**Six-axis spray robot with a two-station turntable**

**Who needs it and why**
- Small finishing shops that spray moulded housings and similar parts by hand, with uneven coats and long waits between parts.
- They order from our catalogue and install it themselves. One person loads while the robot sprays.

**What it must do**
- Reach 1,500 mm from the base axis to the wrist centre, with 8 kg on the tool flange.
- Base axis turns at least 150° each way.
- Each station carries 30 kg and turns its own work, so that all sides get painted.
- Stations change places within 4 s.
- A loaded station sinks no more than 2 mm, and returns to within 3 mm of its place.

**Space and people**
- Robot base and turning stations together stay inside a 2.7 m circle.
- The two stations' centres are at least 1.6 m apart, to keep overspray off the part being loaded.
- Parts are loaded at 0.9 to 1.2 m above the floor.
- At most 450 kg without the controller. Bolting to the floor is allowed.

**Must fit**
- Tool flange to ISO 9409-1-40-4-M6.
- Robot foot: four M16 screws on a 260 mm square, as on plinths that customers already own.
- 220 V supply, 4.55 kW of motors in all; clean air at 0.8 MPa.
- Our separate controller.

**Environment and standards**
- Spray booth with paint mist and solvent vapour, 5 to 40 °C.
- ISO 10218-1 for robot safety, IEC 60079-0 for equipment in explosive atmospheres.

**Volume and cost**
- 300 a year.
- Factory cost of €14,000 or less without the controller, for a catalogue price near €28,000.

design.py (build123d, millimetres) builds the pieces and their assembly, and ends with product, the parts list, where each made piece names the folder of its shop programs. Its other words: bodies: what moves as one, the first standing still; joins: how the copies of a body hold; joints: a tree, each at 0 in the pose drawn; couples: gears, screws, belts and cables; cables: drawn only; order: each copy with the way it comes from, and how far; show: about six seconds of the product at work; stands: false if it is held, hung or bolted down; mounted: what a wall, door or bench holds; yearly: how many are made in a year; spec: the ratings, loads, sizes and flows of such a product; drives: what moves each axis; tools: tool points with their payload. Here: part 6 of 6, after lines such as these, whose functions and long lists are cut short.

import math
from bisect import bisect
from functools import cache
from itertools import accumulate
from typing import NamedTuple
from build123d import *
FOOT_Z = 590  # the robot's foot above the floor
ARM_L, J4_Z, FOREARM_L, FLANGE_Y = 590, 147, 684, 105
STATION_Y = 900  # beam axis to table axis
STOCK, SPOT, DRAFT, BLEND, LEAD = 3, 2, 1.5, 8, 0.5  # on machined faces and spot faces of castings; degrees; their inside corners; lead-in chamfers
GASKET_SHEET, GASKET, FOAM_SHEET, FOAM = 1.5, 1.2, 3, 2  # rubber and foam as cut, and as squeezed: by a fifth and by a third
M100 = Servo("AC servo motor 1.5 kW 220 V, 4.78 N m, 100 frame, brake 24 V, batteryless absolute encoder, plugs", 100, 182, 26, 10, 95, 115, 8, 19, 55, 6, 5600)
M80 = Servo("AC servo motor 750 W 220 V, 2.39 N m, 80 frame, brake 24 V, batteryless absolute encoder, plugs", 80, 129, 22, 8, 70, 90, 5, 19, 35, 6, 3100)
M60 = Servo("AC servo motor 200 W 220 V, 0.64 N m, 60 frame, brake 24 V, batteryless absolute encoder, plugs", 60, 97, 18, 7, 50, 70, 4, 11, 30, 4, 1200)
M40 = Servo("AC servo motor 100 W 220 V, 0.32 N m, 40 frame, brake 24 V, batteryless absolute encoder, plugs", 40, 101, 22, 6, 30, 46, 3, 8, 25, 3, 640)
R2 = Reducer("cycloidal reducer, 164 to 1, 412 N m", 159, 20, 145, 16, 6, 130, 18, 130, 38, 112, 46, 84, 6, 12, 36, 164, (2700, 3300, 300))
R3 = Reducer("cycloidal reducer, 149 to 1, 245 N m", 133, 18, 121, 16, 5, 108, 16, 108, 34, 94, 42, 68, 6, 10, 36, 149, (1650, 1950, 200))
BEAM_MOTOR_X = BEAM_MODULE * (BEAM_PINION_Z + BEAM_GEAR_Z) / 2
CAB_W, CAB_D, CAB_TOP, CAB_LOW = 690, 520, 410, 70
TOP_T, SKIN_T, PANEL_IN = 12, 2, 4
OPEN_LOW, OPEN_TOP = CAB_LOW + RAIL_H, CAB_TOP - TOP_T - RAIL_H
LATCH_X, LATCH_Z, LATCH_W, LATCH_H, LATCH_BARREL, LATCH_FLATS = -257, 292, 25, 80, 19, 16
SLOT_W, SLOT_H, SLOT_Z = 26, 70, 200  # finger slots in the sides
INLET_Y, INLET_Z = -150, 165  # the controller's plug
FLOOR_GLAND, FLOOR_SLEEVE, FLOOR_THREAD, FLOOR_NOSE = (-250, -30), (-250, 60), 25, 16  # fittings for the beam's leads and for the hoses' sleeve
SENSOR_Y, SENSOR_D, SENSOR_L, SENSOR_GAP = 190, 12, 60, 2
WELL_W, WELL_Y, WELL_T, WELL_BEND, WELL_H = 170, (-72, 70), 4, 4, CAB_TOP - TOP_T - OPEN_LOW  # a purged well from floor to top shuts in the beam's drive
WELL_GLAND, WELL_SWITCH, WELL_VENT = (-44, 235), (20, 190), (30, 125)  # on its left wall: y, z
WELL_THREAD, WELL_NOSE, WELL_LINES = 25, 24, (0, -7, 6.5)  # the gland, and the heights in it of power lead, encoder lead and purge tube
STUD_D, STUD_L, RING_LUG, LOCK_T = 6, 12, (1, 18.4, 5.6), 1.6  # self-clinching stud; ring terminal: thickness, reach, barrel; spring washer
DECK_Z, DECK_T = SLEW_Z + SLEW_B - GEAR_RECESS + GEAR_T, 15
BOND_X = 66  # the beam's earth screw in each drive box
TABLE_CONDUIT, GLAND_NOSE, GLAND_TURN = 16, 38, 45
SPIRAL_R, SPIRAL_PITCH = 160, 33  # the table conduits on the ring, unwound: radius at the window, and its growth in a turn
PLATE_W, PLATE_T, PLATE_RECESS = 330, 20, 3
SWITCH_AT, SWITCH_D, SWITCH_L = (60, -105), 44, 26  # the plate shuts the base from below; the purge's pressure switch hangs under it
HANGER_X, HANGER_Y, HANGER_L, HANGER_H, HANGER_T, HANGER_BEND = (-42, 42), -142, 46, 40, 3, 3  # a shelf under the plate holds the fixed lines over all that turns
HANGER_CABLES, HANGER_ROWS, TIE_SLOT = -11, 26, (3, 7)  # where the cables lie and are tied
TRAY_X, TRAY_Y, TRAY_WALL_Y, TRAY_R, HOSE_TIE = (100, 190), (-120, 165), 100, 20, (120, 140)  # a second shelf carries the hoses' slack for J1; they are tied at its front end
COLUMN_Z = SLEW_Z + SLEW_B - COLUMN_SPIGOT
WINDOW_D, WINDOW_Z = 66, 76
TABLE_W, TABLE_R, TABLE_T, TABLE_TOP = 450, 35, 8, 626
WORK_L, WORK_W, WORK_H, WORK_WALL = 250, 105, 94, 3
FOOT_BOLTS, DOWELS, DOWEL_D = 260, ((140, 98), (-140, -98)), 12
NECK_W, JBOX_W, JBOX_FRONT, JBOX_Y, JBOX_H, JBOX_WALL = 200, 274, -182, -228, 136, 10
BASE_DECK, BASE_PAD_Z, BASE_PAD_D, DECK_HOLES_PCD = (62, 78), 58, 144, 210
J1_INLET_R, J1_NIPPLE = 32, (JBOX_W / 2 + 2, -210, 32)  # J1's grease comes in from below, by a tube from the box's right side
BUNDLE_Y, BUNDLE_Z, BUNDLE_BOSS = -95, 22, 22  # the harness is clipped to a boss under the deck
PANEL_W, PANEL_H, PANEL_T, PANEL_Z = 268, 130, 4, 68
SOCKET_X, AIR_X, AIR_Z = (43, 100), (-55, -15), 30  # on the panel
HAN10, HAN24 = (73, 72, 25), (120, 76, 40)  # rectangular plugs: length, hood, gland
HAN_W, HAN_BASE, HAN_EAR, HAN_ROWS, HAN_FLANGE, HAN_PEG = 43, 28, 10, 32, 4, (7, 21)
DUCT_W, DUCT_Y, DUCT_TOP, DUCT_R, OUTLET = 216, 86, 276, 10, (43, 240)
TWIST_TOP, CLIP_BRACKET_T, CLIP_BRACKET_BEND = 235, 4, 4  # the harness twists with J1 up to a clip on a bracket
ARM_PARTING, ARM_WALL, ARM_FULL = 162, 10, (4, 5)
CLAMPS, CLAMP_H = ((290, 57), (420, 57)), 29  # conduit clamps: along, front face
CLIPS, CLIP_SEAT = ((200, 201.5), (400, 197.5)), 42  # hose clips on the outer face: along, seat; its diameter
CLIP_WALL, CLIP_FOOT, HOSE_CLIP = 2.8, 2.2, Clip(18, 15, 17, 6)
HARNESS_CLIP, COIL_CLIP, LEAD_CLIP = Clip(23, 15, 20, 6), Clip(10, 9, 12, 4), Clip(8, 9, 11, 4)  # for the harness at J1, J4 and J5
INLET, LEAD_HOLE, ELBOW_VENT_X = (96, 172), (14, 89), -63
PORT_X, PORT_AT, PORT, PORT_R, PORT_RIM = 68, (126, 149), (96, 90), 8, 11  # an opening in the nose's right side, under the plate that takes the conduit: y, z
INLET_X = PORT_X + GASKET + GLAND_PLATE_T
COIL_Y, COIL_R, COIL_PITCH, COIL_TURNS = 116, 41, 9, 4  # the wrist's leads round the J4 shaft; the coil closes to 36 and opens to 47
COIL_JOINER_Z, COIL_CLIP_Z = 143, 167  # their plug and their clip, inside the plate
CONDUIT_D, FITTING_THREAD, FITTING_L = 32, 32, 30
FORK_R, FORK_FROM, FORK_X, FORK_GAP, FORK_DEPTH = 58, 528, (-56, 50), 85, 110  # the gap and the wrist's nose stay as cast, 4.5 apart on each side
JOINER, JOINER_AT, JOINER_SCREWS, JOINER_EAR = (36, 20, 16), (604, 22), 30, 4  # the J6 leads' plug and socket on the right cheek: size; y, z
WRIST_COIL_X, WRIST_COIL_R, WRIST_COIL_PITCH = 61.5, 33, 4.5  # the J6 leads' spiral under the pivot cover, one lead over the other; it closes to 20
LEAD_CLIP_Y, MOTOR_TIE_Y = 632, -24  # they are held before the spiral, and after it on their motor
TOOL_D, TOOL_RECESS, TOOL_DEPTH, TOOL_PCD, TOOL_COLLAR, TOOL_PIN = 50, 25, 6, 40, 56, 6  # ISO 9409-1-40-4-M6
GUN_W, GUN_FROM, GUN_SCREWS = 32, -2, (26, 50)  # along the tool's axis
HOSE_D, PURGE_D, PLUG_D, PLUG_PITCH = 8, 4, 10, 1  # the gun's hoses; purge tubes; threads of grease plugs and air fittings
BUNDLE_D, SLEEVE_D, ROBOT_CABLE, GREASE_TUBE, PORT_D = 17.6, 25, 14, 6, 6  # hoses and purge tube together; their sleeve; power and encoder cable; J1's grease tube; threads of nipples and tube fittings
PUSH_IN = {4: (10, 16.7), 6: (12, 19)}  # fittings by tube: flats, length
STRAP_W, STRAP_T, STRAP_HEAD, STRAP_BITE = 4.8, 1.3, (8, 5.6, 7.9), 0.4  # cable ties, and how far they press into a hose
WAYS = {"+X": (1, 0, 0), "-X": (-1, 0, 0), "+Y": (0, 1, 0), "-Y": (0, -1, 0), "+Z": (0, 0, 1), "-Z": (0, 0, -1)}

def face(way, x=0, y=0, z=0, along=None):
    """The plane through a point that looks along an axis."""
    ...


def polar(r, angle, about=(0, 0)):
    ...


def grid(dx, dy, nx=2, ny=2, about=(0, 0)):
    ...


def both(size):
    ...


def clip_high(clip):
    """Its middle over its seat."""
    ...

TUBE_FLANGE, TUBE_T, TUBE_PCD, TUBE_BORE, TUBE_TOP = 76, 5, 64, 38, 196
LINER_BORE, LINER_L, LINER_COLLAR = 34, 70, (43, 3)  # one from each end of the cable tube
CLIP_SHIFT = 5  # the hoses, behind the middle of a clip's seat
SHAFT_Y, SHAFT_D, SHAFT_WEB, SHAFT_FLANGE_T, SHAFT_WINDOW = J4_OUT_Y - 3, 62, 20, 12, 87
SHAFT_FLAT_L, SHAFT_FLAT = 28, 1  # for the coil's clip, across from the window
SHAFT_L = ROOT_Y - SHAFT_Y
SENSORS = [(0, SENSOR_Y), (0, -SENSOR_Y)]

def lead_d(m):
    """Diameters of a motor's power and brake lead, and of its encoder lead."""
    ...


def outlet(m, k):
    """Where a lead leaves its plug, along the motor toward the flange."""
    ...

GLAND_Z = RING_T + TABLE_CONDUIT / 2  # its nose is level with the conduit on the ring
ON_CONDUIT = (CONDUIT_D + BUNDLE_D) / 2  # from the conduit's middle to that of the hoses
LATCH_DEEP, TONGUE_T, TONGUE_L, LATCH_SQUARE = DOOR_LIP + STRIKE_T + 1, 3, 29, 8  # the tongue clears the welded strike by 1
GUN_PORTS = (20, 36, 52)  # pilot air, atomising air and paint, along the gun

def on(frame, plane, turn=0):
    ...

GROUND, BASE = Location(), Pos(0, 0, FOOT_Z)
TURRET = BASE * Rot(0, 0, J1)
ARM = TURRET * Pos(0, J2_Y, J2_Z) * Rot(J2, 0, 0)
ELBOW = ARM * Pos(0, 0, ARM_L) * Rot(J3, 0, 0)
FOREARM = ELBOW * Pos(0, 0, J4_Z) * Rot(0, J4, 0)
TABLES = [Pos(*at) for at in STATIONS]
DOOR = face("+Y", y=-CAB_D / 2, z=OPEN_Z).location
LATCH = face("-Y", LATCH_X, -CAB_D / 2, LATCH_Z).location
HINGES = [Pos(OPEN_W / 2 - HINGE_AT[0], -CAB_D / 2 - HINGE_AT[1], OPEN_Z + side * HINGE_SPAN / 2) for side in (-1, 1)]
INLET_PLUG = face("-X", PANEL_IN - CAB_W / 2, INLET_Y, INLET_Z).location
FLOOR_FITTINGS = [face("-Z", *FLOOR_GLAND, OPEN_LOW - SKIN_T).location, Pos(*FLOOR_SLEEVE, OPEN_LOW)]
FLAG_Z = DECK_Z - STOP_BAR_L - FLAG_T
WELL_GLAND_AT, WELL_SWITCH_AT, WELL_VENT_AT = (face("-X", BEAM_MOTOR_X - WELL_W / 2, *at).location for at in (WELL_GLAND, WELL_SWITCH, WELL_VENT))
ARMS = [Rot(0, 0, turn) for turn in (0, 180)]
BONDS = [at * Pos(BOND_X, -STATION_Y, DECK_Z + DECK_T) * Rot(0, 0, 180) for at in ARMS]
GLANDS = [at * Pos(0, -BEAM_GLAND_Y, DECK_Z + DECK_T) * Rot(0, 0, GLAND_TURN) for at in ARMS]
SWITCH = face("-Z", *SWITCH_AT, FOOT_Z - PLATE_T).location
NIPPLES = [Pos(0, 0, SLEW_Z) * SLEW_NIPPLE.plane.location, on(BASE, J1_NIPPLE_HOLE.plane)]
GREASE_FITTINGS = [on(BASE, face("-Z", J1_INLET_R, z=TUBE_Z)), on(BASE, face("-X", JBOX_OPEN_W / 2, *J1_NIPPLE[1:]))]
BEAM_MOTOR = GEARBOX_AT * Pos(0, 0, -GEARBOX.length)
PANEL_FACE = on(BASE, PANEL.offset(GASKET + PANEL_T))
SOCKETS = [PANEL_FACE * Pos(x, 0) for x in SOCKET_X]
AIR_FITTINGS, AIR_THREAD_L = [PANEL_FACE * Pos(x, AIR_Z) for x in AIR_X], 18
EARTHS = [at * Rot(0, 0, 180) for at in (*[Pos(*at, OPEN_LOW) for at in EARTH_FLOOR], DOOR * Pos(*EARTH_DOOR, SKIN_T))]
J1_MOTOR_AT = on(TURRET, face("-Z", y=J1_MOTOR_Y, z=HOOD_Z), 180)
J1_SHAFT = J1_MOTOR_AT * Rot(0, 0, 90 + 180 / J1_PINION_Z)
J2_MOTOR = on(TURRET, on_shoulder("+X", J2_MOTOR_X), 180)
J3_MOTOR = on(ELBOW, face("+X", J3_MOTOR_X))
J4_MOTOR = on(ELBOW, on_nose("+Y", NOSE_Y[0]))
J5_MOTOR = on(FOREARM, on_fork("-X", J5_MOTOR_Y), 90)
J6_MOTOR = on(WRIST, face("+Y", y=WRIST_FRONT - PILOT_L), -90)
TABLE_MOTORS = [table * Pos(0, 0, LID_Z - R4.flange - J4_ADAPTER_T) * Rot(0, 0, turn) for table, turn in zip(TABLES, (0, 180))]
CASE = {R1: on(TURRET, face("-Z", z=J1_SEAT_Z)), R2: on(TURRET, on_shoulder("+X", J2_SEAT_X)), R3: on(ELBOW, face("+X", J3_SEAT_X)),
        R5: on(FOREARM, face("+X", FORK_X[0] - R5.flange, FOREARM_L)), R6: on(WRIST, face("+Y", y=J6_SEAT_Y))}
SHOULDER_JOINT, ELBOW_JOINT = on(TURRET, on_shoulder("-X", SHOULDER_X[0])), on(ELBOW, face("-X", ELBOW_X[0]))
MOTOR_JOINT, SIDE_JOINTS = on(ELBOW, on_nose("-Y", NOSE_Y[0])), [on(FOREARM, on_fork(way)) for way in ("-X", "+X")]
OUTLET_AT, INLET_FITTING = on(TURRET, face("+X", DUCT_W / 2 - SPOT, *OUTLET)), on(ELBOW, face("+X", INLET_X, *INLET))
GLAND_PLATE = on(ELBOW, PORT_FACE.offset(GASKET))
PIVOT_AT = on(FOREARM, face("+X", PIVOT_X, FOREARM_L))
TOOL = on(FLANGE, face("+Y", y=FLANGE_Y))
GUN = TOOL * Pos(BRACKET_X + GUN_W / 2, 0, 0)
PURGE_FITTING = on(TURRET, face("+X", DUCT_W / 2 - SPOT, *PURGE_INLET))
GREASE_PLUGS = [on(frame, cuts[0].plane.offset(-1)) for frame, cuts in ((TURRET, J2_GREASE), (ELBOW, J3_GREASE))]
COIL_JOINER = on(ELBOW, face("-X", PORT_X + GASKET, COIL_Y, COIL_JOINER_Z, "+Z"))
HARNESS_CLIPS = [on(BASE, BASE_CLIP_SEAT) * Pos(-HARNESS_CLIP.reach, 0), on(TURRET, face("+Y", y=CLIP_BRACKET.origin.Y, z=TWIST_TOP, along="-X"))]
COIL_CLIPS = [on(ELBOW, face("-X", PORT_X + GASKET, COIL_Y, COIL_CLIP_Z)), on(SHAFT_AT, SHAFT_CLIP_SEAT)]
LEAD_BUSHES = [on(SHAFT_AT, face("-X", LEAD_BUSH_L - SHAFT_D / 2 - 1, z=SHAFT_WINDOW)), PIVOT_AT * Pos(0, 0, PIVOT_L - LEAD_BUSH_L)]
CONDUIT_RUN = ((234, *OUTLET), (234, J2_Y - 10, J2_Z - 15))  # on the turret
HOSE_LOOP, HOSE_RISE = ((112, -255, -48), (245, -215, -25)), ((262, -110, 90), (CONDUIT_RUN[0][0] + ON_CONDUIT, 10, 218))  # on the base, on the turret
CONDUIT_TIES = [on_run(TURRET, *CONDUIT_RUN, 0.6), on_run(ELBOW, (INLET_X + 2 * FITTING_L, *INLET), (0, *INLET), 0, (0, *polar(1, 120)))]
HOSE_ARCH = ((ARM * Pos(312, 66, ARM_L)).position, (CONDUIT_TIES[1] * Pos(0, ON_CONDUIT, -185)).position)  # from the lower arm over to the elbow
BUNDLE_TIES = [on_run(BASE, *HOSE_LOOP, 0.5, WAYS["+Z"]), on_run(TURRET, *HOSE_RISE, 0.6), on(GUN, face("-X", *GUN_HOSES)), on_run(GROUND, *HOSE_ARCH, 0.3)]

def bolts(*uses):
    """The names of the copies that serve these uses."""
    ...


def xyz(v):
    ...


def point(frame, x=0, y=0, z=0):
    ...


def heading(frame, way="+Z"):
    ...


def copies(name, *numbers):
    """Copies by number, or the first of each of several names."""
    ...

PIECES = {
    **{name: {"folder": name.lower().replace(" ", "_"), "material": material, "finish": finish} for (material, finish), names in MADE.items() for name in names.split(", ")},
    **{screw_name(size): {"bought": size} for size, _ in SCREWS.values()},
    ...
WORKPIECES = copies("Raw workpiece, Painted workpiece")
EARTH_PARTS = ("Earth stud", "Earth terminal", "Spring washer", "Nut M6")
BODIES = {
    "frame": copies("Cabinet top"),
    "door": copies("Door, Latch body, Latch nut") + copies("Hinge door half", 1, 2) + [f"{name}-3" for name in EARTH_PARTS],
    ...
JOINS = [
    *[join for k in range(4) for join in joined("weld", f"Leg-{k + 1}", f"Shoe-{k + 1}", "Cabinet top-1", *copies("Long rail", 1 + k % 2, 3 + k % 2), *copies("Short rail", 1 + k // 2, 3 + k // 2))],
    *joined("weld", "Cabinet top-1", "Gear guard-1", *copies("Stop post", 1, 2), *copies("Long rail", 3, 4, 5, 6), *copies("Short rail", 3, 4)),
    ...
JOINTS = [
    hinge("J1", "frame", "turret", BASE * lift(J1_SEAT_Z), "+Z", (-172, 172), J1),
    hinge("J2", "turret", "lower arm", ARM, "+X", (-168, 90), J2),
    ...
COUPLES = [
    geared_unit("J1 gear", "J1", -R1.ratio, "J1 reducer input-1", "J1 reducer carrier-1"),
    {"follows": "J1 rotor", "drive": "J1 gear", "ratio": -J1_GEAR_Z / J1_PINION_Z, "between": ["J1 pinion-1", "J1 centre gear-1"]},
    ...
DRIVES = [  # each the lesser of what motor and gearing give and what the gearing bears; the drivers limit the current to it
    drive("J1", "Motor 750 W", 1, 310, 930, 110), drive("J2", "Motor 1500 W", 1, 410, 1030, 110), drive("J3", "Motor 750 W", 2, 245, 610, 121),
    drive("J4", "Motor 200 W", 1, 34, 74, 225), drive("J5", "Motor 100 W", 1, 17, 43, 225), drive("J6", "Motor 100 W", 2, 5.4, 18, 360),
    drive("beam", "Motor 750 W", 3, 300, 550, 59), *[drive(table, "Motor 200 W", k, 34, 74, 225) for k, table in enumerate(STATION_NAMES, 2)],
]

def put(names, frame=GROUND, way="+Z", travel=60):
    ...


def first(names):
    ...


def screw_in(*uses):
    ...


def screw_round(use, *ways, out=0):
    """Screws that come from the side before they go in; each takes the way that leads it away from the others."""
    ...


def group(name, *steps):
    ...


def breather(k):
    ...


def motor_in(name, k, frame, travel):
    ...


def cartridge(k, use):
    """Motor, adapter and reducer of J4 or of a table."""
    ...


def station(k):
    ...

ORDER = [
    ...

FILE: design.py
    {"put": ["Well gland-1", "Pressure switch-2", "Breather-7"], "path": [[-60, 0, 0], [0, -CAB_D, 0]]},
    *[{"put": copies(name), "path": [[0, -15, 0], [-40, 0, 0], [0, -CAB_D, 0]]} for name in ("Well seal", "Well cover")], put(bolts("well cover"), way="-Y", travel=CAB_D),
    {"put": ["Window plug-1"], "path": [[0, 0, -70], [0, -CAB_D, 0]]},
    put(["Floor fitting-1"], way="-Z", travel=15), {"put": ["Floor fitting-2", "Floor fitting nut-1"], "path": [[0, 0, 40], [0, -CAB_D, 0]]}, put(["Floor fitting nut-2"], way="-Z", travel=15),
    put("Inlet socket", INLET_PLUG), *screw_in("inlet"), put("Inlet plug", INLET_PLUG),
    group("beam bearing", first("Beam bearing inner ring, Beam bearing outer ring"), put("Grease nipple", NIPPLES[0], travel=15), put("Beam gear"), *screw_in("beam gear")),
    put("Bearing spacer"), put("@beam bearing"), *screw_round("beam bearing", WAYS["-Y"], out=100),
    group("column", first("Column"), put(["Window bush-1"], way="-Y"), put(["Window bush-2"], way="+Y")), put("@column"), *screw_in("column"),
    group("beam", first("Beam deck"), put(copies("Hub ring", 1, 2)), put("Beam striker", way="-Z"), put("Sensor flag", way="-Z"), put("Hub skirt", way="-Z"), put(copies("Beam channel", 1, 2), way="-Z"),
          put(copies("Channel end", 1, 2), way="-Z"), put(copies("Beam gland", 1, 2)), put(copies("Earth terminal", 4, 5)), put(copies("Spring washer", 4, 5)), *screw_in("beam earth")),
    put("@beam", travel=170), *screw_in("hub ring"),
    *[{"put": copies(name, 1, 2), "path": [[0, 0, -80], [0, -CAB_D, 0]]} for name in ("Beam sensor", "Sensor nut")],  # each is screwed up against the flag, two turns back, and locked
    group("plate", first("Robot plate"), put("Cable hanger, Hose tray", way="-Z"), put("Pressure switch", way="-Z")), put("@plate", travel=80), *screw_in("robot plate"), put("Foot dowel, Foot diamond pin"),
    *station(1), *station(2),
    group("door", first("Door"), put(["Earth stud-3"], DOOR, "-Z", 20), put(copies("Hinge door half", 1, 2), way="-Y"), *[put([f"{name}-3"], DOOR, travel=25) for name in EARTH_PARTS[1:]],
          put("Latch body, Latch plug", LATCH), put("Latch nut", LATCH, "-Z", 25)),
    {"put": ["@door"], "turn": {"at": point(HINGES[0]), "axis": [0, 0, 1], "angle": 90}, "path": [[0, 0, 25], [0, -100, 0]]},
    put("Latch tongue", LATCH, "-Z", 10),  # the tongue and its screw go on while the door stands open
    {"put": bolts("latch"), "path": [[0, 20, 0], [0, CAB_D / 2 - LATCH_DEEP - 20, SLOT_Z - LATCH_Z], [-CAB_W / 4, 0, 0]]},
    group("J1 reducer", first("J1 reducer case, J1 reducer carrier, J1 reducer input"), put("J1 case O-ring"), put("J1 carrier O-ring, Output dowel", way="-Z"), put("J1 centre gear"), *screw_in("J1 gear")),
    group("J1 motor", first("Motor 750 W, Motor 750 W shaft"), put("J1 pinion", J1_SHAFT), put("Washer M6", J1_SHAFT), *screw_in("J1 pinion")),
    group("J2 reducer", first("J2 reducer case, J2 reducer carrier, J2 reducer input"), put("J2 case O-ring", CASE[R2], "-Z"), put(["J2 carrier O-ring-1", "Output dowel-2"], CASE[R2])),
    group("turret", first("Turret"), put("J1 seal", way="-Z"), put("@J1 reducer", way="-Z"), *screw_in("J1 case"), put("Screw plug, Motor 750 W O-ring"), put("@J1 motor"), *screw_in("J1 motor"),
          put("@J2 reducer", CASE[R2], travel=100), *screw_in("J2 case"), put("Motor 1500 W O-ring", J2_MOTOR, "-Z", 180), motor_in("Motor 1500 W", 1, J2_MOTOR, 180), *screw_in("J2 motor", "J2 input"),
          put("Conduit fitting", OUTLET_AT), put("Purge fitting", PURGE_FITTING), put("Taper plug", GREASE_PLUGS[0]), breather(4)),
    group("cable tube", first("Cable tube"), put(["Tube liner-1"], way="-Z", travel=LINER_L + 5), put(["Tube liner-2"], travel=LINER_L + 5)),
    group("clip bracket", first("Clip bracket"), put(["Harness clip-2"], HARNESS_CLIPS[1], travel=20), *screw_in("turret clip")),
    group("J4 shaft", first("J4 shaft"), put("Lead bush", LEAD_BUSHES[0], travel=20)),
    group("pivot", first("Wrist pivot"), put(["Lead bush-2"], PIVOT_AT, travel=20)),
    group("gland plate", first("Gland plate"), put(["Conduit fitting-2"], INLET_FITTING), put("Harness connector, Coil clip", COIL_JOINER), *screw_in("coil joiner", "plate clip")),
    group("J3 reducer", first("J3 reducer case, J3 reducer carrier, J3 reducer input"), put("J3 case O-ring", CASE[R3], "-Z"), put(["J3 carrier O-ring-1", "Output dowel-3"], CASE[R3])),
    group("J4 drive", *cartridge(1, "J4 {}")),
    group("elbow", first("Elbow housing"), put("@J3 reducer", CASE[R3], travel=80), *screw_in("J3 case"), put(["Motor 750 W O-ring-2"], J3_MOTOR, "-Z", 165),
          motor_in("Motor 750 W", 2, J3_MOTOR, 165), *screw_in("J3 motor", "J3 input"), put(["Taper plug-2"], GREASE_PLUGS[1]),
          put("@J4 drive", J4_MOTOR, "-Z"), *screw_in("J4 drive"), put("J4 bearing outer ring, J4 bearing inner ring", J4_MOTOR), put("J4 seal", J4_MOTOR), put("@J4 shaft", J4_MOTOR, travel=SHAFT_L),
          *screw_in("J4 output"), put(["Coil clip-2"], COIL_CLIPS[1]), *screw_in("shaft clip"), put("Gland gasket", GLAND_PLATE), put("@gland plate", GLAND_PLATE), *screw_in("gland plate"), breather(5)),
    group("J6 drive", first("J6 reducer case, J6 reducer output, J6 reducer wave generator"), *[put(name, J6_MOTOR, "-Z") for name in ("J6 reducer O-ring", "Wrist adapter", "Motor 100 W O-ring")],
          motor_in("Motor 100 W", 2, J6_MOTOR, 40), *screw_in("J6 motor", "J6 input"), put(["Output O-ring-4"], TOOL), put("Tool flange", TOOL), *screw_in("J6 output")),
    group("J5 motor", first("Motor 100 W, Motor 100 W shaft"), put("J5 motor plate", J5_MOTOR), *screw_in("J5 motor"), put("Pulley", J5_MOTOR), *screw_in("motor pulley")),
    group("wrist", first("Wrist body"), put("J5 bearing inner ring, J5 bearing outer ring", PIVOT_AT)),
    group("forearm", first("Forearm"), put("@wrist", FOREARM, "+Y", 140), put("J5 reducer case, J5 reducer output, J5 reducer input", FOREARM, "-X"), *screw_in("J5 case", "J5 output"),
          put("@J6 drive", J6_MOTOR, travel=120), *screw_in("J6 case"), breather(6)),  # its leads are plugged in and tied first, and go ahead of it, out through the J5 bearing
    group("robot", first("Base"), put(copies("Taper plug", 3, 4, 5, 6), travel=100), put(["Grease nipple-2"], NIPPLES[1], travel=15), {"put": ["Grease fitting-2"], "path": [[-15, 0, 0], [0, -60, 0]]},
          put("J1 stop pin", travel=100), put("J1 stop sleeve"), put("@turret", travel=100), *screw_in("J1 output"),
          put("Tube gasket", way="-Z", travel=80), put("@cable tube", way="-Z", travel=TUBE_TOP + 10), *screw_in("cable tube"), put("Grease fitting", way="-Z", travel=80),
          put("Harness clip", way="-Z"), *screw_in("base clip"), {"put": ["@clip bracket"], "path": [[0, 0, 5], heading(TURRET, (-18, 0, 0)), [0, 0, 105], heading(TURRET, (0, -200, 0))]}, *screw_in("clip bracket"),
          put("Lower arm", ARM, "+X"), put("J2 pressure ring", ARM, "+X", 80), *screw_in("J2 output"), put("@elbow", ARM, "-X"), put("J3 pressure ring", ARM, "+X", 80), *screw_in("J3 output"),
          put(copies("Screw plug", 2, 3), ARM, "+X", 80),
          put("Shoulder cap, Elbow cap", ARM, "+X"), *screw_in("caps"), put(copies("Conduit clamp", 1, 2), ARM, "+Y"), *screw_in("clamps"), put(copies("Hose clip", 1, 2), ARM, "+X"), *screw_in("clips"),
          put("@forearm", FOREARM, "+Y"), *screw_round("forearm", heading(FOREARM, "-X"), heading(FOREARM, "+X")), put("@pivot", PIVOT_AT), *screw_in("pivot"),
          put("Lead connector, Lead clip", PIVOT_AT), *screw_in("joiner", "lead clip"), put("@J5 motor", J5_MOTOR, travel=110), *screw_in("J5 plate"), put(["Pulley-2"], J5_MOTOR), *screw_in("J5 pulley"),
          {"put": ["Belt-1"], "in_place": "wound"},  # the closed belt is laid round the motor's pulley and goes on with the second one, then it is tensioned in the plate's slots
          *[step for k, (at, use) in enumerate(zip(SIDE_JOINTS, ("belt cover", "pivot cover")), 1) for step in (put([f"Side gasket-{k}"], at), put(use.capitalize(), at), *screw_in(use))],
          put("Motor cover gasket", MOTOR_JOINT, travel=110), put("Motor cover", MOTOR_JOINT, travel=110), *screw_in("motor cover"), put(["Breather-1", "Screw plug-4"], MOTOR_JOINT),
          put("Elbow gasket", ELBOW_JOINT), put("Elbow cover", ELBOW_JOINT), *screw_in("elbow cover"),
          put("Shoulder gasket", SHOULDER_JOINT, travel=80), put("Shoulder cover", SHOULDER_JOINT, travel=80), *screw_in("shoulder cover"),
          put("Hood seal", travel=150), put("Hood gasket", travel=150), put("Hood", TURRET, "-Y", 150), *screw_in("hood top", "hood low"), breather(3), breather(2)),
    put("@robot"), *screw_round("foot", WAYS["-X"], WAYS["+X"]),  # the foot is set down on a film of flange sealant, which is no piece
    group("panel", first("Connector panel"), put("Base socket, Encoder socket", PANEL_FACE),
          *screw_in("sockets"), put(copies("Air fitting", 1, 2), PANEL_FACE), put(copies("Air fitting nut", 1, 2), PANEL_FACE, "-Z", 25)),
    put("Panel gasket", PANEL_FACE), put("@panel", PANEL_FACE), *screw_in("panel"),
    put("Base plug, Encoder plug", PANEL_FACE),
    group("gun", first("Gun bracket"), put("Tool dowel, Tool diamond pin", TOOL, "-Z", 15), put("Spray gun", TOOL, "+X"), *screw_in("gun")), put("@gun", TOOL), *screw_in("bracket"),
    {"put": [*copies("Cable tie", 1, 2), "Hose tie-1", "Motor tie-1", *copies("Bundle tie", 1, 2, 3, 4), *copies("Conduit tie", 1, 2)], "in_place": "tied"},
    put(WORKPIECES, travel=WORK_H + 10),
]

# ---------------------------------------------------------------- cables
# The controller stands apart, with the mains fuses. From 220 V, 21 A it makes these rails, each fused.
# Its two-channel stop circuit (stop buttons, gate switch, enabling switch, the purge's pressure and flow switches) cuts the drives and the brake rail:
#   motors, 220 V from nine servo drivers: J2 8 A (24 A peak); J1, J3 and beam 4.4 A (13 A); J4 and tables 1.6 A (4.8 A); J5 and J6 1.1 A (3.3 A); earth in every lead
#   brakes and sensors, 24 V 5 A: one relay output for each brake (0.3 to 0.8 A), in its motor's power lead; one input for each beam sensor; two for each pressure switch
#   encoders, 5 V 1.5 A: one serial input on each driver; they keep their turn counts without supply or battery, and the purge's switches cut this rail too
#   earth: from the inlet to a stud on the cabinet's floor, and from a second stud to the door, each on a spot masked from the coat;
#     in the power cable to the base socket's frame; in each power lead to its motor; and by a core of 4 mm2 in each table conduit to a screw on the beam's deck.
#     That screw's seat, the ends of the drive boxes and the seats of their tie screws are masked too, so box and lid are bonded with the deck.
#     Static charge leaves the work by bare faces: the cradle's top, its seat and the post's end, the fixture plate's screw seats, the table's threads and hub seat,
#     both seats of the table hub, and then the reducer's preloaded rollers and teeth.
# J1 to J6: inlet plug, one power and one encoder cable, tied on the hanger; base plugs, coded against each other; then two leads a motor. These are clipped under the base's deck
#   and over the lined J1 tube, and twist between the clips, where each is a braid of loose, greased ETFE cores; those of J3 to J6 go on through the conduit to the elbow.
#   Those of J5 and J6 end there in the harness connector. Their wrist harness is renewed through the gland plate's opening: from a clip on the plate it coils round the J4 shaft
#   to a clip on the shaft, and enters by a bushed window. It parts again under the pivot cover: at the J5 motor and at the lead connector.
#   From the harness connector on, each lead is a braid of loose ETFE cores of 1.1, so that no core flexes tighter than 12 times its diameter.
# Tables: inlet plug, one conduit each with two leads, an earth core and a purge tube, wound round the column on the hub ring. Beam motor, its pressure switch and the sensors: floor fitting.
#   All that turns with the beam stays under 517; outside the hub ring's bore the fixed lines stay over 520, and over 528 from the hanger on.
# Gun: paint, atomising air and pilot air from the controller's valves, up to 0.8 MPa. They cross the cabinet in one closed sleeve, which drains under its floor.
# Purge: four tubes bring clean air from the controller, each through a flow switch, and flush the housings for ten minutes, five volumes and more, before drives and encoders come on.
#   One runs with the hoses to the turret and holds the arm some 2 mbar over the booth. Its 50 L/min leave by six breathers, one at the far end of each room:
#   connector box, hood, shoulder, elbow barrel, J4 motor cover, and the wrist's tail, whose air has come through J4 shaft, forearm and pivot.
#   A pressure switch watches the base, which the J1 tube joins to the turret; the panel's two fittings take a gauge, for turret and elbow.
#   One ends high in the beam motor's well, which has its own pressure switch, and a breather at its foot.
#   The other two end in the drive boxes; their air goes back through the shut channels and the conduits into the cabinet, and out by its vents.
# Grease goes in at the nipple on the base (J1) or a taper plug (J2, J3), and out at the screw plug of the same axis.
def via(body, frame, *corners):
    return [(body, Vector(point(frame, *corner))) for corner in corners]


def cable(d, finish, radius, corners):
    """Straight runs with bends of that radius at the corners, or as large as the runs allow."""
    ways = [(b - a).normalized() for (_, a), (_, b) in zip(corners, corners[1:])]
    runs = [(b - a).length for (_, a), (_, b) in zip(corners, corners[1:])]
    half = [0, *[math.tan(math.radians(a.get_angle(b)) / 2) for a, b in zip(ways, ways[1:])], 0]
    stations = [(*corners[0], ways[0])]
    for k, (body, at) in enumerate(corners[1:-1], 1):
        reach = half[k] * min(radius, *[runs[i] / max(half[i] + half[i + 1], 1e-6) for i in (k - 1, k)])
        stations += [(body, at - ways[k - 1] * reach, ways[k - 1]), (body, at + ways[k] * reach, ways[k])]
    stations.append((*corners[-1], ways[-1]))
    kept = [s for s, before in zip(stations, [None, *stations]) if not before or (s[1] - before[1]).length > 0.5]
    return {"d": d, "finish": finish, "through": [[body, xyz(at), xyz(way)] for body, at, way in kept]}


def lead_along(m, k, corners):
    return cable(lead_d(m)[k], LEAD_SHEATHS[k], 11 * lead_d(m)[k], corners)


def to_plug(m, k, body, frame, run):
    x, y, z = outlet(m, k)
    return via(body, frame, (x, y, z + run), (x, y, z))


def lead(m, k, body, frame, run, corners):
    """A motor's power or encoder lead, which runs straight into its plug."""
    return lead_along(m, k, corners + to_plug(m, k, body, frame, run))


def beside(offset, *corners):
    return [tuple(Vector(corner) + Vector(offset)) for corner in corners]


def from_inlet(z, *corners):
    return via("frame", GROUND, (PANEL_IN - CAB_W / 2, INLET_Y, INLET_Z + z), (-200, INLET_Y, INLET_Z + z), *corners)


def from_floor(x, y, *corners):
    return via("frame", GROUND, *beside((*FLOOR_GLAND, 0), (x, y, OPEN_LOW + 8), (x, y, 180)), *corners)


def into_well(k, x, y, *corners):
    """From its place in the floor fitting, through its hole in the well's gland."""
    return from_floor(x, y, (-60, WELL_GLAND[0], WELL_GLAND[1] + WELL_LINES[k]), *corners)


def up_tube(start, place):
    """From the panel, through the clip under the deck, up the J1 tube and through the clip in the turret, at its own place in the bundle."""
    (x, y), half = place, HARNESS_CLIP.wide / 2
    return (via("frame", BASE, *start, *[(x, run, BUNDLE_Z - y) for run in (BUNDLE_Y - 27, BUNDLE_Y - half, y)], (x, y, BASE_PAD_Z))
            + via("turret", TURRET, *[(x, y, TWIST_TOP + run) for run in (-half, half)]))


def from_socket(k, z, place):
    x = SOCKET_X[k] - 8 * k
    return up_tube([(x, JBOX_Y - GASKET - PANEL_T, z), (x, -205, z), (24 + 20 * k, -166, z / 2 + 4)], place)


def from_air(k):
    x, z = AIR_X[k], PANEL_Z + AIR_Z
    return up_tube([(x, JBOX_Y - GASKET - PANEL_T + AIR_THREAD_L, z), (x, -168, z), (x / 2, -166, 28)], BUNDLE["gauge"][k])


def over_tube(corners, z):
    """Straight on, from the clip in the turret."""
    return corners + [("turret", Vector(corners[-1][1].X, corners[-1][1].Y, FOOT_Z + z))]


def alongside(through, aside):
    """Stations at a steady distance from a line's, without twist; aside holds at the last of them."""
    stations, last = [], Vector(through[-1][2])
    for body, at, way in through[::-1]:
        if last.get_angle(Vector(way)) > 0.1:
            aside = aside.rotate(Axis((0, 0, 0), last.cross(Vector(way))), last.get_angle(Vector(way)))
        stations, last = [[body, xyz(Vector(at) + aside), way], *stations], Vector(way)
    return stations


def onward(d, finish, radius, through, run, corners):
    """A line that leaves the last of its stations straight ahead, and goes on through more corners."""
    body, at, way = through[-1]
    rest = cable(d, finish, radius, [(body, Vector(at)), (body, Vector(at) + Vector(way) * run), *corners])
    return {**rest, "through": through + rest["through"][1:]}


def by_conduit(start, rest):
    """A line that comes up the J1 tube, runs through the conduit at its own place beside the others, and goes on in the elbow as rest."""
    inside = alongside(CONDUIT["through"], Vector(rest["through"][0][1]) - Vector(CONDUIT["through"][-1][1]))
    mouth, way = Vector(inside[0][1]), Vector(inside[0][2])
    lower = cable(rest["d"], rest["finish"], 40, over_tube(start, mouth.Z - FOOT_Z + 38) + [("turret", mouth - way * run + Vector(0, 0, rise)) for run, rise in ((112, 38), (68, 0), (0, 0))])
    return {**rest, "through": lower["through"] + inside[1:-1] + rest["through"]}


def from_conduit(y, z, far_y, r, *corners):
    """From its place in the elbow's fitting, over the J4 shaft at the radius r, and down its far side at far_y."""
    y = INLET[0] + y
    return via("elbow", ELBOW, (INLET_X + FITTING_L, y, INLET[1] + z), (42, y, INLET[1] + z), (16, (2 * y + far_y) / 3, J4_Z + r), (-r, far_y, J4_Z + r), *corners)


def wrist_feed():
    """The middle line of the J5 and J6 leads, from the elbow's fitting down the gland plate and up into the harness connector."""
    x, (y, z), low = PORT_X + GASKET - JOINER[2] / 2, INLET, PORT_AT[1] - PORT[1] / 2 + 6
    return cable(COIL_CLIP.bore, BLACK_SHEATH, 16, via("elbow", ELBOW, (INLET_X + FITTING_L, y, z - 7.5), (x - 9, y, z - 7.5), (x - 5, y - 12, low), (x, COIL_Y, low), (x, COIL_Y, COIL_JOINER_Z - JOINER[0] / 2)))["through"]


def wrist_harness():
    """Their middle line from that connector: through the plate's clip, round the J4 shaft, through the shaft's clip, in at the window and along the forearm."""
    high, window, square = clip_high(COIL_CLIP), SHAFT_Y + SHAFT_WINDOW, ((1, 1), (-1, 1), (-1, -1), (1, -1)) * COIL_TURNS
    plate_x, shaft_x, half = PORT_X + GASKET - high, SHAFT_D / 2 - SHAFT_FLAT + high, COIL_CLIP.wide / 2
    coil = [(a * COIL_R, COIL_Y + step * COIL_PITCH / 4, J4_Z + b * COIL_R) for step, (a, b) in enumerate(square)]
    return cable(COIL_CLIP.bore, BLACK_SHEATH, COIL_R, via("elbow", ELBOW, *[(plate_x, COIL_Y, z) for z in (COIL_JOINER_Z + JOINER[0] / 2, COIL_CLIP_Z + half, J4_Z + COIL_R)], *coil[1:2 * COIL_TURNS])
                 + via("forearm", ELBOW, *coil[2 * COIL_TURNS:-1])
                 + via("forearm", FOREARM, *[(shaft_x, window, z) for z in (-COIL_R, -half, half, shaft_x)], (-21, window, shaft_x), (-COIL_R, window, 18), (-COIL_R, window, -5), (0, window, -5), (0, 400, 0)))["through"]


def in_square(through, frame, n):
    """One of the four leads of J5 and J6, which lie two by two."""
    return alongside(through, Vector(heading(frame, (*grid(LEAD_STEP, LEAD_STEP)[n], 0))))


def wrist_lead(k, n, corners):
    return onward(lead_d(M40)[k], LEAD_SHEATHS[k], 44, in_square(WRIST_HARNESS, on(FOREARM, face("+Y")), n), 40, corners)


def to_joiner(k):
    """Out of the J5 motor's room and along the cheek, to the lead connector."""
    y, z = JOINER_AT
    return via("forearm", FOREARM, *beside((0, 0, (k - 0.5) * LEAD_STEP), (26, 490, z - 2), (26, 525, z + 4), (CHEEK_X, 545, z), (CHEEK_X, y - JOINER[0] / 2, z)))


def into_wrist(k):
    """From the lead connector through its clip, two turns of a flat spiral that takes up J5, and in through the pivot."""
    (y, z), x, side, square = JOINER_AT, WRIST_COIL_X + k * LEAD_STEP, (k - 0.5) * LEAD_STEP, ((1, 1), (1, -1), (-1, -1), (-1, 1)) * 2
    lanes = [WRIST_COIL_R - step * WRIST_COIL_PITCH / 4 for step in range(9)]
    coil = [(x, FOREARM_L + a * lanes[step + 1 - step % 2], b * lanes[step + step % 2]) for step, (a, b) in enumerate(square)]
    return (via("forearm", FOREARM, *[(CHEEK_X, run, z + side) for run in (y + JOINER[0] / 2, LEAD_CLIP_Y + LEAD_CLIP.wide / 2, LEAD_CLIP_Y + 10)], (x, FOREARM_L - 26, WRIST_COIL_R), *coil[:6])
            + via("wrist", FOREARM, *coil[6:], *[(x, FOREARM_L + a, b) for a, b in ((22, lanes[-1]), (22, side - 6), (-6, side - 5))]))


def table_conduit(k):
    """Out of its own window and once round the column on the hub ring, between the turns of the other; the beam's half turn winds it closer."""
    half, z = ARMS[k], DECK_Z + DECK_T + GLAND_Z
    *foot, knee = ((1, -19, 280), (-6, 18, 330))[k]
    turn = [(*polar((SPIRAL_R + SPIRAL_PITCH * angle / 360) / math.cos(math.radians(lean)), -90 - angle), z) for angle, lean in ((24, 0), (38, 0), *[(angle, 15) for angle in range(58, 300, 30)])]
    return cable(TABLE_CONDUIT, BLACK_SHEATH, 200, from_inlet(10 + 20 * k, (*foot, knee), (*foot, 400), (*foot, z)) + via("frame", half, (17, -114, z), *turn[:6])
                 + via("beam", half, *turn[6:]) + via("beam", GLANDS[k], (GLAND_NOSE + 25, 0, GLAND_Z), (GLAND_NOSE, 0, GLAND_Z)))


def to_table(i, y, z, low):
    """Corners from a place in the end of a table's conduit, down the elbow and into the beam's channel."""
    x, bend = -z - 0.5, 15.5
    return via("beam", GLANDS[i], *[(run, y, GLAND_Z + z) for run in (GLAND_NOSE, x + bend, x)], *[(x, y, run - DECK_T - low) for run in (bend, 0)])


def by_table_conduit(i, rest):
    """A line that runs through a table's conduit from the inlet, and goes on as rest."""
    through = TABLE_CONDUITS[i]["through"]
    return {**rest, "through": alongside(through, Vector(rest["through"][0][1]) - Vector(through[-1][1]))[:-1] + rest["through"]}


def robot_cable(k):
    """Up the column, out at the top of its window, along the hanger and round to its plug."""
    x, z, (*foot, knee) = HANGER_CABLES + (k - 0.5) * ROBOT_CABLE, SHELF + ROBOT_CABLE / 2, ((-25, -18, WINDOW - 35), (-32, 15, WINDOW + 11))[k]
    return cable(ROBOT_CABLE, BLACK_SHEATH, 60, from_inlet(18 * k - 43, (*foot, 240 + 15 * k), (*foot, knee), (x, -91, z), (x, -195, z), (SOCKET_X[k] - 45, -270, WINDOW + 42), (SOCKET_X[k] - 10, -385, WINDOW + 42))
                 + via("frame", SOCKETS[k], (0, 0, PLUG_END + HAN10[1] + 48), (0, 0, PLUG_END + HAN10[1])))


def tied(body, frame, y=0):
    """Straight through a tie."""
    return via(body, frame, (0, y, -STRAP_W / 2), (0, y, STRAP_W / 2))


def in_bundle(r, angle):
    return alongside(HOSE_LINE, Vector(heading(GUN, (0, *polar(r, angle)))))

def hose(k):
    x, z = GUN_W / 2 + 20, GUN_PORTS[k]
    return onward(HOSE_D, HOSE, 150, in_bundle(4.7, 240 + 120 * k), 25, via("flange", GUN, (x + 30, 0, z), (x, 0, z)))


def terminal(k, *runs):
    """Places on the wire's way out of an earth terminal."""
    return via(("frame", "frame", "door", "beam", "beam")[k], (EARTHS + BONDS)[k], *[(RING_LUG[1] + run, 0, RING_LUG[2] / 2) for run in runs])


BLACK_SHEATH, PLUG_END, WINDOW = "black rubber", HAN_BASE + 4, COLUMN_Z + WINDOW_Z
EARTH_WIRE, PURGE_TUBE, HOSE, SENSOR_LEAD = "#9fb52a rubber", "#3f74c8 plastic", "#d9d6c4 plastic", "#77787a rubber"
LEAD_SHEATHS, LEAD_STEP, CHEEK_X = ("#e0701c rubber", "#2f8f4a rubber"), 4.1, FORK_X[1] + clip_high(LEAD_CLIP)
BUNDLE = {1: ((0.5, -8), (-5.6, -7.1)), 2: ((-6.8, 3.4), (-8.5, -3)), 3: ((0.8, 3.7), (6.1, 0.7)), 4: ((-2.8, 8.6), (6.4, -6.5)),  # places in the J1 tube: power and encoder lead of each axis
          5: ((1.8, 9.4), (9.1, -2.8)), 6: ((5.5, 7.8), (8.3, 4.8)), "gauge": ((-1.7, -1.5), (3.3, -3))}
WRIST_FEED, WRIST_HARNESS = wrist_feed(), wrist_harness()
SHELF = FOOT_Z - PLATE_T - HANGER_H + HANGER_T
CONDUIT = cable(CONDUIT_D, BLACK_SHEATH, 120, [  # from the turret's fitting, up the front of the lower arm, to the elbow's fitting
    *via("turret", TURRET, (DUCT_W / 2 - SPOT + FITTING_L, *OUTLET), CONDUIT_RUN[0]), *tied("turret", CONDUIT_TIES[0]), *via("turret", TURRET, CONDUIT_RUN[1]),
    *via("lower arm", ARM, (235, 70, 120), (ARM_PARTING, CLAMPS[0][1] + CLAMP_H, 235), (ARM_PARTING, CLAMPS[1][1] + CLAMP_H, 478), (285, 80, ARM_L - 15)),
    *via("elbow", ELBOW, (INLET_X + FITTING_L + 190, *INLET)), *tied("elbow", CONDUIT_TIES[1]), *via("elbow", INLET_FITTING, (0, 0, FITTING_L))])
TABLE_CONDUITS = [table_conduit(k) for k in (0, 1)]
SLEEVE = cable(SLEEVE_D, BLACK_SHEATH, 76, via("frame", GROUND, (*FLOOR_SLEEVE, OPEN_LOW + FLOOR_NOSE), (*FLOOR_SLEEVE, 225), (-60, 60, 235), (30, 30, 240), (30, -12, 330), (30, -12, WINDOW + 6), (5, 82, WINDOW + 13)))
# The hoses' middle line: in at the floor, through the sleeve, along the tray and round the loop; then on the conduit, through both clips and over the elbow to the gun.
HOSES_IN = cable(BUNDLE_D, HOSE, 75, via("frame", GROUND, (-700, 260, 9), (-420, 60, 9), (*FLOOR_SLEEVE, 9), (*FLOOR_SLEEVE, OPEN_LOW + FLOOR_NOSE)))["through"] + SLEEVE["through"][1:]
HOSES_LOW = onward(BUNDLE_D, HOSE, 150, HOSES_IN, 59, [
    *via("frame", GROUND, *[(*at, SHELF + BUNDLE_D / 2) for at in ((TRAY_X[0], HOSE_TIE[1]), (HOSE_TIE[0] + STRAP_W / 2, HOSE_TIE[1]), (170, HOSE_TIE[1]), (135, TRAY_Y[0]))]),
    *via("frame", BASE, HOSE_LOOP[0]), *tied("frame", BUNDLE_TIES[0]), *via("frame", BASE, HOSE_LOOP[1]),
    *via("turret", TURRET, HOSE_RISE[0]), *tied("turret", BUNDLE_TIES[1]), *via("turret", TURRET, HOSE_RISE[1]), *tied("turret", CONDUIT_TIES[0], ON_CONDUIT)])["through"]
HOSE_LINE = onward(BUNDLE_D, HOSE, 150, HOSES_LOW, 18, [
    *via("lower arm", ARM, (258, -28, -10), *beside((clip_high(HOSE_CLIP), -CLIP_SHIFT, 0), (CLIPS[0][1] - 1, 0, CLIPS[0][0] - 70), (CLIPS[0][1] + 1, 0, CLIPS[0][0] + 100), (CLIPS[1][1] - 3.5, 0, CLIPS[1][0] + 70))),
    ("lower arm", HOSE_ARCH[0]), *tied("elbow", BUNDLE_TIES[3]), ("elbow", HOSE_ARCH[1]),
    *via("elbow", CONDUIT_TIES[1], *[(0, ON_CONDUIT, run) for run in (-60, *both(STRAP_W), 52)]), *via("elbow", ELBOW, (35, 125, 375), (-30, 170, 455), (-62, 250, 410), (-25, 360, 335)),
    *via("forearm", FOREARM, (80, 560, 95), (185, 650, -50)), *via("flange", BUNDLE_TIES[2], (0, 0, -150)), *tied("flange", BUNDLE_TIES[2])])["through"]
CABLES = [
    cable(30, BLACK_SHEATH, 110, via("frame", INLET_PLUG, (0, 0, PLUG_END + HAN24[1])) + via("frame", GROUND, (-560, INLET_Y, INLET_Z), (-560, -250, 15), (-520, -480, 15))),
    cable(20, BLACK_SHEATH, 70, via("frame", FLOOR_FITTINGS[0], (0, 0, FLOOR_NOSE)) + via("frame", GROUND, (*FLOOR_GLAND, 10), (-520, -110, 10), (-640, -420, 10))),
    *[robot_cable(k) for k in (0, 1)],
    *TABLE_CONDUITS,
    cable(4, SENSOR_LEAD, 30, from_inlet(-8, (28, -38, 250), (28, -38, WINDOW + 14), (14, -54, WINDOW + 14), (14, -98, WINDOW + 14), (*SWITCH_AT, WINDOW + 14)) + via("frame", SWITCH, (0, 0, SWITCH_L))),
    *[by_table_conduit(i, cable(PURGE_D, PURGE_TUBE, 16, to_table(i, -2, 4.4, 9) + via("beam", ARMS[i], *[(0, 40 - STATION_Y, DECK_Z + z) for z in (-17, 19)]))) for i in (0, 1)],
    *[by_table_conduit(i, lead(M60, k, "beam", TABLE_MOTORS[i], 22, to_table(i, -2.6 * side, 0, 17) + via("beam", ARMS[i], *[(42 * side, y, DECK_Z + z) for y, z in (
        (-800, -17), (38 - STATION_Y, -17), (38 - STATION_Y, 37))]))) for i in (0, 1) for k, side in enumerate((-1, 1))],
    *[by_table_conduit(i, cable(3.6, EARTH_WIRE, 16, to_table(i, 2, 4.4, 22) + via("beam", ARMS[i], *[(BOND_X - RING_LUG[1] - 12, y, DECK_Z - 22) for y in (-800, -STATION_Y)]) + terminal(3 + i, 12, 0))) for i in (0, 1)],
    *[lead(M80, k, "frame", BEAM_MOTOR, WELL_GLAND[1] + WELL_LINES[k] - BEAM_MOTOR.position.Z - outlet(M80, k)[2], into_well(k, 0, 8 * k - 4, (BEAM_MOTOR_X - WELL_W / 2 + 10, WELL_GLAND[0], WELL_GLAND[1] + WELL_LINES[k])))
      for k in (0, 1)],
    cable(PURGE_D, PURGE_TUBE, 20, into_well(2, -5.5, -2.5, *[(BEAM_MOTOR_X - 57, WELL_GLAND[0], z) for z in (WELL_GLAND[1] + WELL_LINES[2], 360)])),
    cable(4, SENSOR_LEAD, 40, from_floor(5.5, -2.5, (-20, -20, 190)) + via("frame", WELL_SWITCH_AT, (0, 0, SWITCH_L + 50), (0, 0, SWITCH_L))),
    *[cable(4, SENSOR_LEAD, 40, from_floor(11 * k - 5.5, 2.5, (-105, y, 280), (x, y, 290), (x, y, FLAG_Z - SENSOR_GAP - SENSOR_L - 12))) for k, (x, y) in enumerate(SENSORS)],
    *[lead(M80, k, "turret", J1_MOTOR_AT, 16, over_tube(from_socket(k, 80, BUNDLE[1][k]), 260)) for k in (0, 1)],
    *[lead(M100, k, "turret", J2_MOTOR, 105, over_tube(from_socket(k, 70, BUNDLE[2][k]), 285) + via("turret", TURRET, (-15 - 12 * k, 110, 290))) for k in (0, 1)],
    CONDUIT,
    *[by_conduit(from_socket(k, 61, BUNDLE[3][k]), lead(M80, k, "elbow", J3_MOTOR, 45, from_conduit(7 * k - 5, 1, 82 + 7 * k, 38, (-38, 82 + 7 * k, J4_Z - 25), (5, 62 + 10 * k, 66)))) for k in (0, 1)],
    *[by_conduit(from_socket(k, 54, BUNDLE[4][k]), lead(M60, k, "elbow", J4_MOTOR, 18, from_conduit(5.5 * k - 4, 7.5, 84 + 6 * k, 44, (-44, 86 + 6 * k, J4_Z - 25), (6 * k - 3, 86 + 4 * k, LEAD_HOLE[1]), (6 * k - 3, 0, LEAD_HOLE[1]))))
      for k in (0, 1)],
    *[by_conduit(from_socket(k, z, BUNDLE[axis][k]), {"d": lead_d(M40)[k], "finish": LEAD_SHEATHS[k], "through": in_square(WRIST_FEED, ELBOW, n + k)}) for axis, z, n in ((5, 48, 0), (6, 43, 2)) for k in (0, 1)],
    *[wrist_lead(k, k, to_plug(M40, k, "forearm", J5_MOTOR, 28)) for k in (0, 1)],
    *[wrist_lead(k, 3 - k, to_joiner(k)) for k in (0, 1)],
    *[lead(M40, k, "wrist", J6_MOTOR, 29, into_wrist(k)) for k in (0, 1)],
    cable(PURGE_D, PURGE_TUBE, 30, over_tube(from_air(0), 295) + via("turret", TURRET, (0, 90, 310))),
    by_conduit(from_air(1), cable(PURGE_D, PURGE_TUBE, 30, from_conduit(8, 2, 0, 0)[:2])),
    cable(3.6, EARTH_WIRE, 25, via("frame", INLET_PLUG, (-10, 50, 0), (-10, 50, -45)) + terminal(0, 50, 0)),
    cable(3.6, EARTH_WIRE, 40, terminal(1, 0, 90) + via("frame", GROUND, (80, -190, 140)) + terminal(2, 100, 0)),
    cable(GREASE_TUBE, HOSE, 30, via("frame", GREASE_FITTINGS[0], (0, 0, PUSH_IN[GREASE_TUBE][1])) + via("frame", BASE, (J1_INLET_R, 0, 8), (76, -45, 8), (76, -125, 20), (72, *J1_NIPPLE[1:]))
          + via("frame", GREASE_FITTINGS[1], (0, 0, PUSH_IN[GREASE_TUBE][1]))),
    SLEEVE,
    *[hose(k) for k in range(3)],
    onward(PURGE_D, HOSE, 40, in_bundle(6.8, 300)[:len(HOSES_LOW)], 25, via("turret", TURRET, (240, 128, 362)) + via("turret", PURGE_FITTING, (0, 0, 126), (0, 0, PUSH_IN[PURGE_D][1]))),
]

product = {
    "name": "Six-axis spraying robot on a two-station turntable",
    "yearly": 300,
    "pieces": PIECES,
    "bodies": BODIES,
    "joins": JOINS,
    "joints": JOINTS,
    "couples": COUPLES,
    "drives": DRIVES,
    "tools": [{"on": "Tool flange-1", "at": point(TOOL), "payload_kg": 8}, *[{"on": f"Table-{k}", "at": point(at, z=TABLE_TOP), "payload_kg": 30} for k, at in enumerate(TABLES, 1)]],
    "cables": CABLES,
    "order": ORDER,
    "show": [{"move": {"J1": 18, "J2": -6, "J3": 6, "J4": -30, "J5": -15, "J6": 30, "far table": 90}, "seconds": 1.2},
             {"move": {"J1": 0, "J2": 6, "J3": -10, "J4": 15, "J5": 20, "J6": -30, "far table": 270}, "seconds": 1.2},
             {"move": {"J1": 9, "J2": 25, "J3": 10, "J4": -15, "J5": 0, "J6": 0, "far table": 360}, "seconds": 1},
             {"move": {"beam": -180}, "seconds": 3.5},
             {"move": {"J1": 0, "J2": 0, "J3": 0, "J4": 0, "near table": 180}, "seconds": 1.2}],
    "stands": False,
    "mounted": copies("Shoe", 1, 2, 3, 4),
    "spec": {"grams": 360000, "volts": 220, "watts": 4550, "mates": [["Tool flange-1", f"PCD {TOOL_PCD}"], ["Base-1", f"holes {FOOT_BOLTS}"]]},
}
